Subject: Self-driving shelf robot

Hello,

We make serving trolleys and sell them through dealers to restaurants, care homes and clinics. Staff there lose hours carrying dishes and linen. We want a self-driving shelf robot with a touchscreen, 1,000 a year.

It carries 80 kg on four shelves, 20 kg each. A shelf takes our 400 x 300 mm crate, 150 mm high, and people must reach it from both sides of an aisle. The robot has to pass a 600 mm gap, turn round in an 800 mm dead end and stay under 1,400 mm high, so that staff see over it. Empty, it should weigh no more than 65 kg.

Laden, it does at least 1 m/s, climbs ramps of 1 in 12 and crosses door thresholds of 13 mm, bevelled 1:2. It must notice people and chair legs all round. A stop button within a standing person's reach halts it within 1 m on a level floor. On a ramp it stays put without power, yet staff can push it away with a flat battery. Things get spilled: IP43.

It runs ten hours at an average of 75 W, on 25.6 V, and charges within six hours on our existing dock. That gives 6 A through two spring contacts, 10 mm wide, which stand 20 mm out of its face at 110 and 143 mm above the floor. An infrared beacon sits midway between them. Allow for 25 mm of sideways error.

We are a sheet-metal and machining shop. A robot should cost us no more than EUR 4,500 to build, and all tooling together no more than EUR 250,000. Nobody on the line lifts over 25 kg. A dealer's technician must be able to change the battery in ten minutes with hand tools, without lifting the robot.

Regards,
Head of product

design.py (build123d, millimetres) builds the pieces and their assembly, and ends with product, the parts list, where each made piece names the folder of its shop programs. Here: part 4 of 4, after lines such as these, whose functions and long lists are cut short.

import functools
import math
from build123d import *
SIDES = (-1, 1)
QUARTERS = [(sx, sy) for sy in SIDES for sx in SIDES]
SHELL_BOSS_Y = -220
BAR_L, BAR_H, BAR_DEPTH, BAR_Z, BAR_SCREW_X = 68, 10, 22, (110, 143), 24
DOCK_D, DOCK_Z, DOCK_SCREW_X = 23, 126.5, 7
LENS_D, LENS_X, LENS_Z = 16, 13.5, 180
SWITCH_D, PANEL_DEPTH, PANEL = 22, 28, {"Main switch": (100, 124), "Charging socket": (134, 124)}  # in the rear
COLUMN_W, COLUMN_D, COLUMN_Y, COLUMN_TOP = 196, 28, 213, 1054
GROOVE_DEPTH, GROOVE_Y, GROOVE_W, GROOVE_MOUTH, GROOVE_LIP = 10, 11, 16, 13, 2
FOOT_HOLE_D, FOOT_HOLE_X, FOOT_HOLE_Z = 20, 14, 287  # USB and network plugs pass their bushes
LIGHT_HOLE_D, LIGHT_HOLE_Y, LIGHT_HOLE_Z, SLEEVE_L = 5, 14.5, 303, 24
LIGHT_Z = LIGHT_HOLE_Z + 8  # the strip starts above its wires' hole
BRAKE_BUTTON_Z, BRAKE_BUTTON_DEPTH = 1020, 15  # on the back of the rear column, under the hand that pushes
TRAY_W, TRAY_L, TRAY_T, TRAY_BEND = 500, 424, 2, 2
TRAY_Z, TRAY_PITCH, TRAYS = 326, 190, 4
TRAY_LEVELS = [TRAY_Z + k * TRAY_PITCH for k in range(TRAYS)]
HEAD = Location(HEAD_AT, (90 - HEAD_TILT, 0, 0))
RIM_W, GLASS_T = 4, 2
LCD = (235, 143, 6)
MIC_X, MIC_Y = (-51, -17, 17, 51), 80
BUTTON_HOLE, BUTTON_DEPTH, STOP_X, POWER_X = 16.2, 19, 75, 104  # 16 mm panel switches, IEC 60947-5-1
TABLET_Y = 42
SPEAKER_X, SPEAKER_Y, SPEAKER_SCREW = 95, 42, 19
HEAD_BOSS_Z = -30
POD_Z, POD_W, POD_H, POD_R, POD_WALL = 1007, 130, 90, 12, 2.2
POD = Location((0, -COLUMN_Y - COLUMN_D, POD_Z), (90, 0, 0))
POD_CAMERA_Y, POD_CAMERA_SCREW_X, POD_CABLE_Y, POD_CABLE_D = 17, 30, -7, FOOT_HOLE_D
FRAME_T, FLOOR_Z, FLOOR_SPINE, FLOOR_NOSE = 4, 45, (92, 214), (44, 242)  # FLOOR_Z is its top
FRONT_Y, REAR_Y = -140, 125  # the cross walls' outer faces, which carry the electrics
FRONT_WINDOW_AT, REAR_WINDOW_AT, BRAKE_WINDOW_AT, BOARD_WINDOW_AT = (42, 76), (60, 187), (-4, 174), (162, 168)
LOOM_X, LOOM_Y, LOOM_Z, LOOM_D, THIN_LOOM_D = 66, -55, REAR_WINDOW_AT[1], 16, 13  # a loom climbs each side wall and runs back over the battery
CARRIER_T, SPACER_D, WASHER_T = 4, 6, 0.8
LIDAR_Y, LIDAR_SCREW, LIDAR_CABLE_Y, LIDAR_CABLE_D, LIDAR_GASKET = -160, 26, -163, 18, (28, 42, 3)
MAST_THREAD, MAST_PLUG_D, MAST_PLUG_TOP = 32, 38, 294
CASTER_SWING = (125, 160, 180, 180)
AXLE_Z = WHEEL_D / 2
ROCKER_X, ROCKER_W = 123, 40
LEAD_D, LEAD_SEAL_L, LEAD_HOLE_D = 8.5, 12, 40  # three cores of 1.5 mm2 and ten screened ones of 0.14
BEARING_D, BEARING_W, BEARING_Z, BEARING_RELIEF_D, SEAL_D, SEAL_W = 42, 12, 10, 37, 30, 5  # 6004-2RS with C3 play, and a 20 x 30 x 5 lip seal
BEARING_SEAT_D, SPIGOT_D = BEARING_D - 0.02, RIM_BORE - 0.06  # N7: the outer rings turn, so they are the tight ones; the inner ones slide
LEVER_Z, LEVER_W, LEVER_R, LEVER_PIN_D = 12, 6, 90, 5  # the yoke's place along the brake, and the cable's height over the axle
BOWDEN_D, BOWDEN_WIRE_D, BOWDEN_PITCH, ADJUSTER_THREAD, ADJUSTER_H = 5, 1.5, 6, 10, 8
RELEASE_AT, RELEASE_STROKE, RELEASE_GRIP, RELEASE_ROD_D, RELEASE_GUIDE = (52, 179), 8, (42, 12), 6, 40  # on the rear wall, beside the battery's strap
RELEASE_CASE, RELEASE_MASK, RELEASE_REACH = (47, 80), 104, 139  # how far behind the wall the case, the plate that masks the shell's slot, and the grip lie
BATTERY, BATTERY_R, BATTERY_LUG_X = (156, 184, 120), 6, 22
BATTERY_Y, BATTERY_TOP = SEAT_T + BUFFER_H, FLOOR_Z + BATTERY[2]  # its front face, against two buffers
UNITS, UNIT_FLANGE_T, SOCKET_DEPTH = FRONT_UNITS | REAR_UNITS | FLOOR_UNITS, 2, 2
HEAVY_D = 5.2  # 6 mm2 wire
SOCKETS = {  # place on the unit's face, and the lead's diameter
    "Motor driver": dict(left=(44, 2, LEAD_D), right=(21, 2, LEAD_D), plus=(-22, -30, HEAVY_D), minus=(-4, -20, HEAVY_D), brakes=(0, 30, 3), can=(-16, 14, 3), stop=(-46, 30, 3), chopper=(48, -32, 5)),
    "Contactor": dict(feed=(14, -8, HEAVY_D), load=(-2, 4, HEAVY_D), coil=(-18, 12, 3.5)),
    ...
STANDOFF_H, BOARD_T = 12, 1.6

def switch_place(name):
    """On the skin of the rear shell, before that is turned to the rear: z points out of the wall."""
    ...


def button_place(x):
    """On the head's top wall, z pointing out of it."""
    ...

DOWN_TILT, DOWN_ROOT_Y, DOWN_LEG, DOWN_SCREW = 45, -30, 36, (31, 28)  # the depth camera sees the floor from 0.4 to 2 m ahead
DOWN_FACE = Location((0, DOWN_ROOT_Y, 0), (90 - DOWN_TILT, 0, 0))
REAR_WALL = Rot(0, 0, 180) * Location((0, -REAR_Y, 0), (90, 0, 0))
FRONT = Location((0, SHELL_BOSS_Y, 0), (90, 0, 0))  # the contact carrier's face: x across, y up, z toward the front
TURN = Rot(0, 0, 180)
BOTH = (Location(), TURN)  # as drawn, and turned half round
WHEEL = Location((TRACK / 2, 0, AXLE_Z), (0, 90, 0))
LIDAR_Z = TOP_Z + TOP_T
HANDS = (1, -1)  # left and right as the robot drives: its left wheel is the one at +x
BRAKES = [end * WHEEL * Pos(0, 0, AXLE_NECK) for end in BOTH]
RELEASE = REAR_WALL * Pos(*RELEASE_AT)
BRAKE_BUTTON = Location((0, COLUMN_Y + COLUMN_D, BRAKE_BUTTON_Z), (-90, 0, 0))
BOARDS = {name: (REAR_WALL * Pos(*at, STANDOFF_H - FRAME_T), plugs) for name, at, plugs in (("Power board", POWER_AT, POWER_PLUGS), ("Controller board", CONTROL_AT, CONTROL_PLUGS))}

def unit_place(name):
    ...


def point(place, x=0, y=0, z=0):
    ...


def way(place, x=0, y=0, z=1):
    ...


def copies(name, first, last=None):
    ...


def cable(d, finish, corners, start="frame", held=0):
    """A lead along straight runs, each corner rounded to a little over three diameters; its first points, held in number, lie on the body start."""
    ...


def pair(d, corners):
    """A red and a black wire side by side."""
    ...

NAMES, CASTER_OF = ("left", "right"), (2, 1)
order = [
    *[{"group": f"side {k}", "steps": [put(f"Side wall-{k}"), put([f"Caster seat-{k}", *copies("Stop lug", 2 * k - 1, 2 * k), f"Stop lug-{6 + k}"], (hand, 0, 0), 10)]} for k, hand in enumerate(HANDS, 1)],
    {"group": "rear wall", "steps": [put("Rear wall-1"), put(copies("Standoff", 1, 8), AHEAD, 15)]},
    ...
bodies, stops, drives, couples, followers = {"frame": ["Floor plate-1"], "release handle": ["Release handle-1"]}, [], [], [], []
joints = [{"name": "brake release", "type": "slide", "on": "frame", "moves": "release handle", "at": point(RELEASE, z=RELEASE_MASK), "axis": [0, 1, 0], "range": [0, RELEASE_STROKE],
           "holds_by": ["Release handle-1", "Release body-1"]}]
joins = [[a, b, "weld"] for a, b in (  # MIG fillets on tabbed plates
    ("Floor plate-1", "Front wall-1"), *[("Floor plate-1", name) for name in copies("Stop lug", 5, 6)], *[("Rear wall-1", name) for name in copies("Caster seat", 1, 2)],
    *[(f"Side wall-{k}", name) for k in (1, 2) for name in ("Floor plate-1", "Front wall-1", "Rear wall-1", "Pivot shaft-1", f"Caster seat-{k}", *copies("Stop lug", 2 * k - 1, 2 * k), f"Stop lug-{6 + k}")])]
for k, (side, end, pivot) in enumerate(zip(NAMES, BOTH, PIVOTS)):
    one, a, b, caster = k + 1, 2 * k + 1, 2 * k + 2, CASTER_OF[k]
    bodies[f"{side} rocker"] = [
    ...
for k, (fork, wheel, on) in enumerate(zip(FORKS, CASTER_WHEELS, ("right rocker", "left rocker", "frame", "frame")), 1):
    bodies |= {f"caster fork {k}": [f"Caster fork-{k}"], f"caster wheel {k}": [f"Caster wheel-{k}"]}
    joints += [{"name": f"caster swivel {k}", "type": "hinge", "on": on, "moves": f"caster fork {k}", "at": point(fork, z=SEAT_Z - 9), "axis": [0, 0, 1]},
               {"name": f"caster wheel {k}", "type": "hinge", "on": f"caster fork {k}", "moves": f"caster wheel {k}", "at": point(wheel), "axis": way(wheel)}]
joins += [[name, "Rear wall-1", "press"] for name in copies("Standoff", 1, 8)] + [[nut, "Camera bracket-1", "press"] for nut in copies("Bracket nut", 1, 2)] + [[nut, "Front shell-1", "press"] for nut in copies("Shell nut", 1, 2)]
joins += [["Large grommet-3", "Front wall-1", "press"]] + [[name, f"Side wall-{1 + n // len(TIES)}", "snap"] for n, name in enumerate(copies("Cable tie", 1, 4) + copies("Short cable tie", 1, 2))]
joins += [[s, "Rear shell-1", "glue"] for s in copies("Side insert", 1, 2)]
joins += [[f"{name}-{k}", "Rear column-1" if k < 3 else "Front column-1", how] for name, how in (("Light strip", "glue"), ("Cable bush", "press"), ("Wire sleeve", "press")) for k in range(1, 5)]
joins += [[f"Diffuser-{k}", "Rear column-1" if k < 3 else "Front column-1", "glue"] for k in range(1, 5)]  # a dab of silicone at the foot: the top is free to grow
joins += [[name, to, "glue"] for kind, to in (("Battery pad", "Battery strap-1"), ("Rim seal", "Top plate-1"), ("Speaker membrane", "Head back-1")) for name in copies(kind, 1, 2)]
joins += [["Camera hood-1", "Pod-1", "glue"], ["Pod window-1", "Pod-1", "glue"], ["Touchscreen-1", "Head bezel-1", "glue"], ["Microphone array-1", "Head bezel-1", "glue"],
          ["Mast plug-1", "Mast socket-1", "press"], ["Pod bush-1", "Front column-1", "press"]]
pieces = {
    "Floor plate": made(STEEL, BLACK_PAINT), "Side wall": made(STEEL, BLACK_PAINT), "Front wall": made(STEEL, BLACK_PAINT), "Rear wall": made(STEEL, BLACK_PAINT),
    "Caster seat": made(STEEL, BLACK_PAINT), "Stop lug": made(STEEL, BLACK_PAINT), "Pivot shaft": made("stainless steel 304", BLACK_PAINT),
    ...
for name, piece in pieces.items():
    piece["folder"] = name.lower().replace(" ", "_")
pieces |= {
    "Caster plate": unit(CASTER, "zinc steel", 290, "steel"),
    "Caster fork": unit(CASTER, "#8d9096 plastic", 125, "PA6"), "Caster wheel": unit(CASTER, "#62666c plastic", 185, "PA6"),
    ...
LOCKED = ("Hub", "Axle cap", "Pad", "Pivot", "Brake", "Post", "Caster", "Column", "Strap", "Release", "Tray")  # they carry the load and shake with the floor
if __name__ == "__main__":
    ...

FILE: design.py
    for size, names in {
            "ISO7380 M3x8": ["Board", "Lidar", "Sensor"], "ISO7380 M3x10": ["Camera"], "ISO7380 M4x8": ["Strap", "Release", "Unit", "Rear shell", "Deck", "Tray"], "ISO7380 M4x12": ["Hub", "Terminal", "Front shell"],
            "ISO7380 M4x30": ["Collar"], "ISO7380 M5x30": ["Brake"], "ISO7380 M6x10": ["Caster"], "ISO7380 M6x20": ["Axle cap", "Pad"], "ISO7380 M8x20": ["Post", "Pivot"], "ISO4762 M5x20": ["Column", "Cap", "Neck"],
            "TAPPING 3.5x13": ["Carrier", "Pod", "Head"]}.items():
        pieces |= {f"{name} screw" + (", thread lock" if name in LOCKED else ""): {"bought": size, "finish": "blackened steel"} for name in names}

    # ------------------------------------------------------------ electrics
    # Drives, 25.6 V, 30 A and 44 A for seconds: battery (60 A) -> power board (40 A fuse) -> contactor -> motor driver, all 6 mm2. 20 N m take 21 A a motor.
    #   Each hub motor, its Hall sensors and its encoder hang on one channel of the driver, by one lead through the axle.
    # Control, 25.6 V, 5 A: power board (7.5 A fuse) -> main switch -> power board -> converter and safety relay.
    # Stop, 25.6 V, 0.3 A: each of the safety relay's two channels runs over a contact of the stop button and one of the hand release. The relay at once tells the driver to stop, at 1.5 m/s2 with up to
    #   10 N m a wheel; after 1 s it opens the brakes' feed, whatever the driver does; after 2 s it drops the contactor and the precharge of the driver's capacitors.
    #   Laden, it stands in 0.5 m and 0.8 s, and down 5 degrees in 1 m and 1.5 s. The relay resets only over the mirror contact. The controller closes the coil's return once the bus is charged; the computers stay on.
    # Chopper, 31 V, 10 A for seconds: on the driver's side of the contactor, it burns what the motors give back when the battery is cut off.
    # Brakes, 25.6 V, 2 x 0.75 A: the driver's brake output -> power board -> safety relay -> power board -> both brakes. Without current their springs close them: 2 x 10 N m against the 10 N m of 142 kg on 5 degrees.
    #   To push the robot, the brake button under the hand feeds them from the battery while it is held; with no battery, the T-handle is pulled and turned, and stays out until it is turned back.
    # Charging, 29.2 V, 6 A: bars -> shell plug -> power board, or socket -> power board; 100 V diodes behind each, then a 10 A fuse -> battery. Neither is live, both charge a robot
    #   that is flat or off, and the controller senses each: it doesn't drive with the socket fed, and reports an inlet that stays live off the charger.
    # 12 V, 6 A: converter -> navigation computer (lidar and three cameras by USB), controller board, head computer.
    # Controller board, 12 V 1.5 A, 5 V and 3.3 V: CAN to the driver and the battery's gauge, serial to the computer, link to the power board, dock sensor, four light strips, buzzer.
    # Head computer, 12 V 1 A: network to the navigation computer; screen, microphones, speakers and power button.
    # All that goes up passes the mast plug, and each shell's leads have a loop and plugs, so that base, mast and shells are wired on the bench.
    POLE, SHAFT_Y, MAST_FOOT = 3.6, COLUMN_Y + COLUMN_D / 2, LIDAR_Z - 14
    PLUG_H = dict(battery=12, drive=12, socket=12, bars=12, switch=11, converter=11)  # on the power board; the others stand 9 high

    def lead_end(name, which, loft, aside=0):
        """A lead's end in its socket, and the point straight out from it at loft over the unit's or the board's back."""
        if name in UNITS:
            place, (x, y, _), z = unit_place(name), SOCKETS[name][which], UNITS[name][1][2] - SOCKET_DEPTH
        else:
            place, (x, y), z = BOARDS[name][0], BOARDS[name][1][which], PLUG_H.get(which, 9) if name == "Power board" else 9
        return [point(place, x + aside, y, level) for level in (z, loft)]

    def lane(end, x, z, y):
        """From a lead's end across to a lane through the wall's window, and along the lane into the tunnel."""
        return [*end, (x, end[-1][1], z), (x, y, z)]

    def in_loom(hand, u, v):
        """A lead's lane over the battery, u outside and v above the loom's middle."""
        return hand * (LOOM_X + u), LOOM_Z + v

    def climb(hand, u, v, top=None):
        """Up a side wall, through the loom's first tie."""
        x, z = in_loom(hand, u, v)
        return [(x, LOOM_Y - v, level) for level in (LOOM_FOOT - u + v, top or z)]

    def descend(end, hand, u, v):
        """From the loom to a lead's end on the rear wall."""
        return lane(end, *in_loom(hand, u, v), REAR_Y)[-2::-1]

    def from_floor(x, z, *at):
        """Out of the shell plug's side, and through the front wall's window."""
        start = point(unit_place("Shell plug"), UNITS["Shell plug"][1][0] / 2, *at)
        return [start, (x, *start[1:]), (x, FRONT_Y - 14, z), (x, LOOM_START, z)]

    def bowden(k, x, behind):
        """A sheath from the rocker's adjuster to the release's case, and the wire in it; it bends at x and that far behind the rear wall."""
        hand, side, brake_at = HANDS[k], NAMES[k], BRAKES[k]
        bend, case, rod = [point(RELEASE, -hand * BOWDEN_PITCH / 2, 0, z) for z in (behind, RELEASE_CASE[0], RELEASE_MASK - RELEASE_GUIDE)]
        sheath = cable(BOWDEN_D, "black", [point(brake_at, -LEVER_R, 0, -ROCKER_W - 2), (hand * x, 0, AXLE_Z + LEVER_R), bend, case], f"{side} rocker", 1)
        nipple = [f"{side} brake lever", point(brake_at, -LEVER_R, 0, LEVER_Z + LEVER_W / 2), way(brake_at, z=-1)]
        return sheath, {"d": BOWDEN_WIRE_D, "finish": "stainless steel", "through": [nipple, *sheath["through"], ["release handle", rod, way(RELEASE)]]}

    def mast(x, y, z):
        """Out of the mast plug's side, toward a point."""
        return [tuple(Vector(x, y).normalized() * MAST_PLUG_D / 2 + Vector(0, 0, z)), (x, y, z)]

    def to_column(x, dz, dy):
        """Forward inside the deck and into the front column."""
        return [*mast(x, -40, FOOT_HOLE_Z + dz), (x, dy - SHAFT_Y, FOOT_HOLE_Z + dz)]

    def to_head(x, dy, *path):
        return [(x, dy - SHAFT_Y, COLUMN_TOP + 22), *[point(HEAD, *p) for p in path]]

    POWER, CONTROL, DRIVER, COMPUTER, RELAY = "Power board", "Controller board", "Motor driver", "Navigation computer", "Safety relay"
    LOOM_START, LOOM_FOOT = FRONT_Y + 20, 114  # the leads gather behind the front wall's window, and turn up at this height
    BRAKE_LEAD_AT, GAP_X = (-30, 132), 94  # a brake's lead passes the rocker's window, and climbs between rocker and side wall
    cables = [
        # from the front wall, in a loom along each side wall, to the rear wall
        *[cable(d, colour, [*front, *climb(*place), *descend(rear, *place)]) for d, colour, front, place, rear in (
            (HEAVY_D, "red", lane(lead_end("Contactor", "feed", 56), 18, 70, LOOM_START), (1, -2, -1), lead_end(POWER, "drive", 36, -POLE)),
            (HEAVY_D, "black", lane(lead_end(DRIVER, "minus", 69), 67, 75, LOOM_START), (1, 5, -1), lead_end(POWER, "drive", 30, POLE)),
            (5, "red", from_floor(32, 73, -4, 8), (1, 2, -5), lead_end(POWER, "bars", 29)),
            (4.5, "yellow", lane(lead_end(RELAY, "supply", 61), 25, 71, LOOM_START), (1, -0.5, 4.5), lead_end(POWER, "relay", 24)),
            (3, "grey", lane(lead_end(DRIVER, "brakes", 40), 40, 87, LOOM_START), (1, 5, 3), lead_end(POWER, "driver", 20)),
            (4, "red", lane(lead_end(COMPUTER, "supply", 64), 28, 89, LOOM_START), (-1, -0.5, 4), lead_end("Converter", "computer", 40)),
            (3, "grey", lane(lead_end(DRIVER, "can", 39), 41, 81, LOOM_START), (-1, 3.5, 3.5), lead_end(CONTROL, "can", 23)),
            (3, "grey", lane(lead_end(COMPUTER, "serial", 63), 42, 91, LOOM_START), (-1, 1, -3), lead_end(CONTROL, "computer", 21)),
            (2.4, "grey", from_floor(15, 64, 4, 10), (-1, 4.5, -2), lead_end(CONTROL, "dock", 17)))],
        cable(2.4, "yellow", [*lane(lead_end(RELAY, "release", 51), 47, 65, LOOM_START), *climb(-1, -3, -4), point(REAR_WALL, *in_loom(1, -3, -4), RELEASE_CASE[0])]),
        # from both walls, by the looms' ties, to the mast socket
        *[cable(d, colour, [*run, (*pole, turn), (*pole, MAST_FOOT)]) for d, colour, run, pole, turn in (
            (4.5, "blue", lane(lead_end(COMPUTER, "network", 59), 53, 81, LOOM_START) + climb(-1, -5.5, -1, 157), (9, -7), 189),
            (3.5, "black", lane(lead_end(COMPUTER, "pod", 56), 67, 91, LOOM_START) + climb(-1, -5, 3.5, 161), (6, -3), 193),
            (3.5, "black", lane(lead_end(COMPUTER, "depth", 69), 57, 63, LOOM_START) + climb(-1, 3.5, -5, 154), (-8, -3), 191),
            (3.5, "yellow", lane(lead_end(RELAY, "button", 61), 59, 66, LOOM_START) + climb(-1, -0.5, -6, 149), (-5, -7), 179),
            (4, "red", lane(lead_end("Converter", "head", 50), *in_loom(-1, -2.5, 0.5), 95), (-5, 1), 192),
            (4, "grey", lane(lead_end(CONTROL, "lights", 34), *in_loom(-1, 2, 0.5), 80), (-1, 5), 178),
            (3, "black", lane(lead_end(POWER, "release", 34), *in_loom(1, -2, -6), 87), (8, 0), 192))],
        # motors and brakes; each lead's first points move with its rocker
        *[cable(LEAD_D, "black", [(hand * 186, 0, AXLE_Z), (hand * 56, 0, AXLE_Z), *run, (x, -199, AXLE_Z), *lead_end(DRIVER, side, 59)[::-1]], f"{side} rocker", 1)
          for hand, side, run, x in ((1, "left", [], 64), (-1, "right", [(-56, -40, AXLE_Z), (21, -127, AXLE_Z)], 21))],
        *[cable(3, "black", [(hand * (ROCKER_X + ROCKER_W / 2), *BRAKE_LEAD_AT), (hand * GAP_X, *BRAKE_LEAD_AT), *[(hand * out, BRAKE_WINDOW_AT[0] - 7, z) for out in (GAP_X, x)],
                             *lane(lead_end(POWER, side, loft), *in_loom(1, u, v), y)[::-1]], f"{side} rocker", 2)
          for hand, side, x, z, y, u, v, loft in ((1, "left", 59, 173, 12, -6, -1, 40), (-1, "right", 66, 180, 88, -4.5, 4, 28))],
        # from each brake's lever, through its rocker, to the hand release
        *bowden(0, 57, -20), *bowden(1, 53, -64),
        # on the front wall
        cable(HEAVY_D, "red", lead_end("Contactor", "load", 57) + lead_end(DRIVER, "plus", 53)[::-1]),
        cable(5, "red", lane(lead_end(DRIVER, "chopper", 46), 29, 81, LOOM_START) + lead_end("Brake chopper", "bus", 37)[::-1]),
        cable(3, "yellow", lead_end(RELAY, "driver", 50) + lead_end(DRIVER, "stop", 53)[::-1]),
        cable(3.5, "yellow", lead_end(RELAY, "contactor", 47) + lead_end("Contactor", "coil", 61)[::-1]),
        cable(4, "black", [(0, LIDAR_CABLE_Y, LIDAR_Z), (0, LIDAR_CABLE_Y, 212), (10, -170, 201), (68, -197, 192), *lead_end(COMPUTER, "lidar", 56)[::-1]]),
        # on the rear wall; what crosses it runs inside the tunnel, so that the battery's way is free
        *[cable(HEAVY_D, colour, [(58 - s * POLE, BATTERY_Y + BATTERY[1], 134), (58 - s * POLE, 221 + s * POLE, 134), *lead_end(POWER, "battery", 88 + s * POLE, -s * POLE)[::-1]]) for s, colour in zip(SIDES, ("black", "red"))],
        cable(3, "grey", [(-66, BATTERY_Y + BATTERY[1], 112), (-66, 215, 112), (-92, 215, 112), (-92, 197, 112), (-129, 181, 112), *lead_end(CONTROL, "battery", 18)[::-1]]),
        *[cable(4, colour, lane(left, *a, y) + lane(right, *b, y)[::-1]) for colour, left, a, b, right, y in (
            ("grey", lead_end(POWER, "link", 29), (55, 194), (-71, 196), lead_end(CONTROL, "link", 27), 99),
            ("red", lead_end(POWER, "converter", 36), (51, 182), (-59, 196), lead_end("Converter", "feed", 41), 104))],
        cable(3, "red", lead_end("Converter", "controller", 38) + lead_end(CONTROL, "supply", 21)[::-1]),
        # the shells' leads, each with its loop
        *[cable(d, colour, [*[point(TURN * switch_place(name), z=-PANEL_DEPTH - out) for out in (0, 3.5 * d)], (*back, z), (back[0], y, z), (-30, y, z), (-30, y, 70), (30, y, 70), (30, y, z), (x, y, z), *lead_end(POWER, which, loft)[::-1]])
          for d, colour, name, back, y, z, x, which, loft in (
              (4, "red", "Main switch", (-95, 191), 221, 150, 79, "switch", 21),
              (4, "red", "Charging socket", (-90, 183), 217, 144, 87, "socket", 23))],
        *[cable(3, colour, [point(FRONT, -BAR_SCREW_X - 12, bar_z, -CARRIER_T - 2), (-50, -214, bar_z), (-80, -214, z), (x, y, z), (x, y, low), *lead_end("Shell plug", "bars", low - FLOOR_Z, aside)[::-1]])
          for colour, bar_z, x, y, z, low, aside in (("red", BAR_Z[1], -152, -209, 124, 89, 1.6), ("black", BAR_Z[0], -146, -219, 110, 84, -1.6))],
        cable(2.4, "grey", [(0, SHELL_BOSS_Y, DOCK_Z), (0, -210, DOCK_Z), (-130, -206, 162), (-130, -211, 148), *lead_end("Shell plug", "dock", 31)[::-1]]),
        cable(3.5, "black", [(0, SHELL_BOSS_Y, LENS_Z), (0, -209, LENS_Z), (66, -207, LENS_Z), (66, -215, 100), (92, -225, 100), (92, -204, 176), *lead_end(COMPUTER, "camera", 49)[::-1]]),
        # inside the hub motors: phases and signal cores through the axle's slot, and the encoder's lead round the stator's hub
        *[cable(d, colour, [point(end * WHEEL, *p) for p in ((x, y, -9), (x, y, z), (-30, y, z))], f"{side} rocker", 9)
          for end, side in zip(BOTH, NAMES) for d, colour, x, y, z in ((2.4, "blue", -1, -2.6, 0), (2.4, "green", -1, 0, 0), (2.4, "yellow", -1, 2.6, 0), (3, "grey", 2, 0, 3.5))],
        *[cable(1.5, "grey", [point(end * WHEEL, x, y, -4) for x, y in ((26, 0), (20, 10), (10, 21), (-10, 21), (-21, 10), (-23, 3))], f"{side} rocker", 20) for end, side in zip(BOTH, NAMES)],
        # from the mast plug to the head and the pod
        cable(4, "red", [*to_column(-16.5, -1, -2.5), *to_head(-15, -2.5, (-14, -35, -24), (-14, TABLET_Y - 28, -24))]),
        cable(4.5, "blue", [*to_column(15, -2, -1.5), *to_head(13.5, -1.5, (14, -35, -24), (14, TABLET_Y - 28, -24))]),
        cable(3.5, "yellow", [*to_column(-11, -2, 2), *to_head(-10, 2, (-4, -45, -18), (STOP_X, -15, -BUTTON_DEPTH)), point(HEAD, STOP_X, 50, -BUTTON_DEPTH), point(HEAD * button_place(STOP_X), z=-24)]),
        cable(3.5, "black", [*to_column(10, 2.5, 4), (3, 4 - SHAFT_Y, 900), (2.5, 4 - SHAFT_Y, POD_Z + POD_CABLE_Y - 1), point(POD, 2.5, POD_CABLE_Y - 1, 10), point(POD, 2.5, POD_CAMERA_Y - 12, 16)]),
        cable(3.5, "black", [*to_column(-10.5, 3, 6), (-3, 6 - SHAFT_Y, 900), (-2.5, 6 - SHAFT_Y, POD_Z + POD_CABLE_Y), point(POD, -2.5, POD_CABLE_Y + 1, 11), point(POD * DOWN_FACE, -1, DOWN_SCREW[1] - 1)]),
        # from the mast plug to the light strips, whose pads lie just above the holes
        *[wire for sx, sy in QUARTERS for wire in pair(1.4, [
            *mast(sx * 17, sy * 40, FOOT_HOLE_Z + 4), (sx * 17, sy * (COLUMN_Y + 9), FOOT_HOLE_Z + 4), *[(sx * x, sy * (COLUMN_Y + LIGHT_HOLE_Y), LIGHT_HOLE_Z) for x in (30, COLUMN_W / 2 - GROOVE_DEPTH + 4)],
            (sx * (COLUMN_W / 2 - GROOVE_DEPTH + 1.8), sy * (COLUMN_Y + GROOVE_Y + 2), LIGHT_Z + 4)])],
        # from the mast plug up the rear column to the brake button
        *pair(1.4, [*mast(10, 40, FOOT_HOLE_Z - 2), (10, COLUMN_Y + 8, FOOT_HOLE_Z - 2), (10, COLUMN_Y + 8, 400), (0, COLUMN_Y + 7, 900), *[point(BRAKE_BUTTON, z=-BRAKE_BUTTON_DEPTH - out) for out in (6, 0)]]),
        # inside the head
        cable(0.5, "grey", [point(HEAD, *p) for p in ((36, TABLET_Y - 28, -24), (36, 0, -24), (36, 0, -GLASS_T - LCD[2] - 0.3))]),
        *pair(1.2, [point(HEAD, *p) for p in ((0, MIC_Y, -7.3), (0, MIC_Y, -16), (0, TABLET_Y + 23, -16), (0, TABLET_Y + 23, HEAD_BOSS_Z + BOARD_T))]),
        *[wire for s in SIDES for wire in pair(1.4, [point(HEAD, *p) for p in ((s * SPEAKER_X, SPEAKER_Y, HEAD_BOSS_Z + 2), (s * SPEAKER_X, SPEAKER_Y, -13), (s * 45, SPEAKER_Y, -13), (s * 45, SPEAKER_Y, HEAD_BOSS_Z + BOARD_T))])],
        *pair(1.4, [point(HEAD * button_place(POWER_X), z=-22), *[point(HEAD, *p) for p in ((POWER_X, 54, -BUTTON_DEPTH), (60, 54, -13), (32, 54, -13), (32, 54, HEAD_BOSS_Z + BOARD_T))]])]

    swung = {f"caster swivel {k}": -swing for k, swing in enumerate(CASTER_SWING, 1)}
    product = {
        "name": "uLog Deliver 80 shelf delivery robot",
        "yearly": 1000,
        "pieces": pieces,
        "bodies": bodies,
        "joins": joins,
        "joints": joints,
        "stops": stops,
        "couples": couples,
        "followers": followers,
        "drives": drives,
        "rolls": {"along": [0, -1, 0], "wheels": [["left wheel", "Tyre-1"], ["right wheel", "Tyre-2"], *[[f"caster wheel {k}", f"Caster wheel-{k}"] for k in range(1, 5)]]},
        "tools": [{"on": f"Tray-{k}", "at": [0, 0, z + TRAY_T], "payload_kg": 20} for k, z in enumerate(TRAY_LEVELS, 1)],
        "carries": [{"on": [tray], "newtons": 200} for tray in copies("Tray", 1, TRAYS)],
        "tolerances": {name: {"features": [{"at": [BEARING_SEAT_D / 2, 0, BEARING_Z + BEARING_W / 2], "size": "JS7"}]} for name in ("Inner cover", "Outer cover")},
        "cables": cables,
        "order": order,
        "show": [
            {"light": True, "seconds": 0.4}, {"move": {"roll": -300}, "seconds": 1.2}, {"move": swung | {"roll": -200}, "seconds": 1}, {"move": {"roll": 300}, "seconds": 1.2}, {"move": {"roll": 1000}, "seconds": 2.2}],
        "spec": {"size": [500, 570, 1240], "grams": 65000, "volts": 25.6, "watts": 75, "run_hours": 10, "ip": 43}}
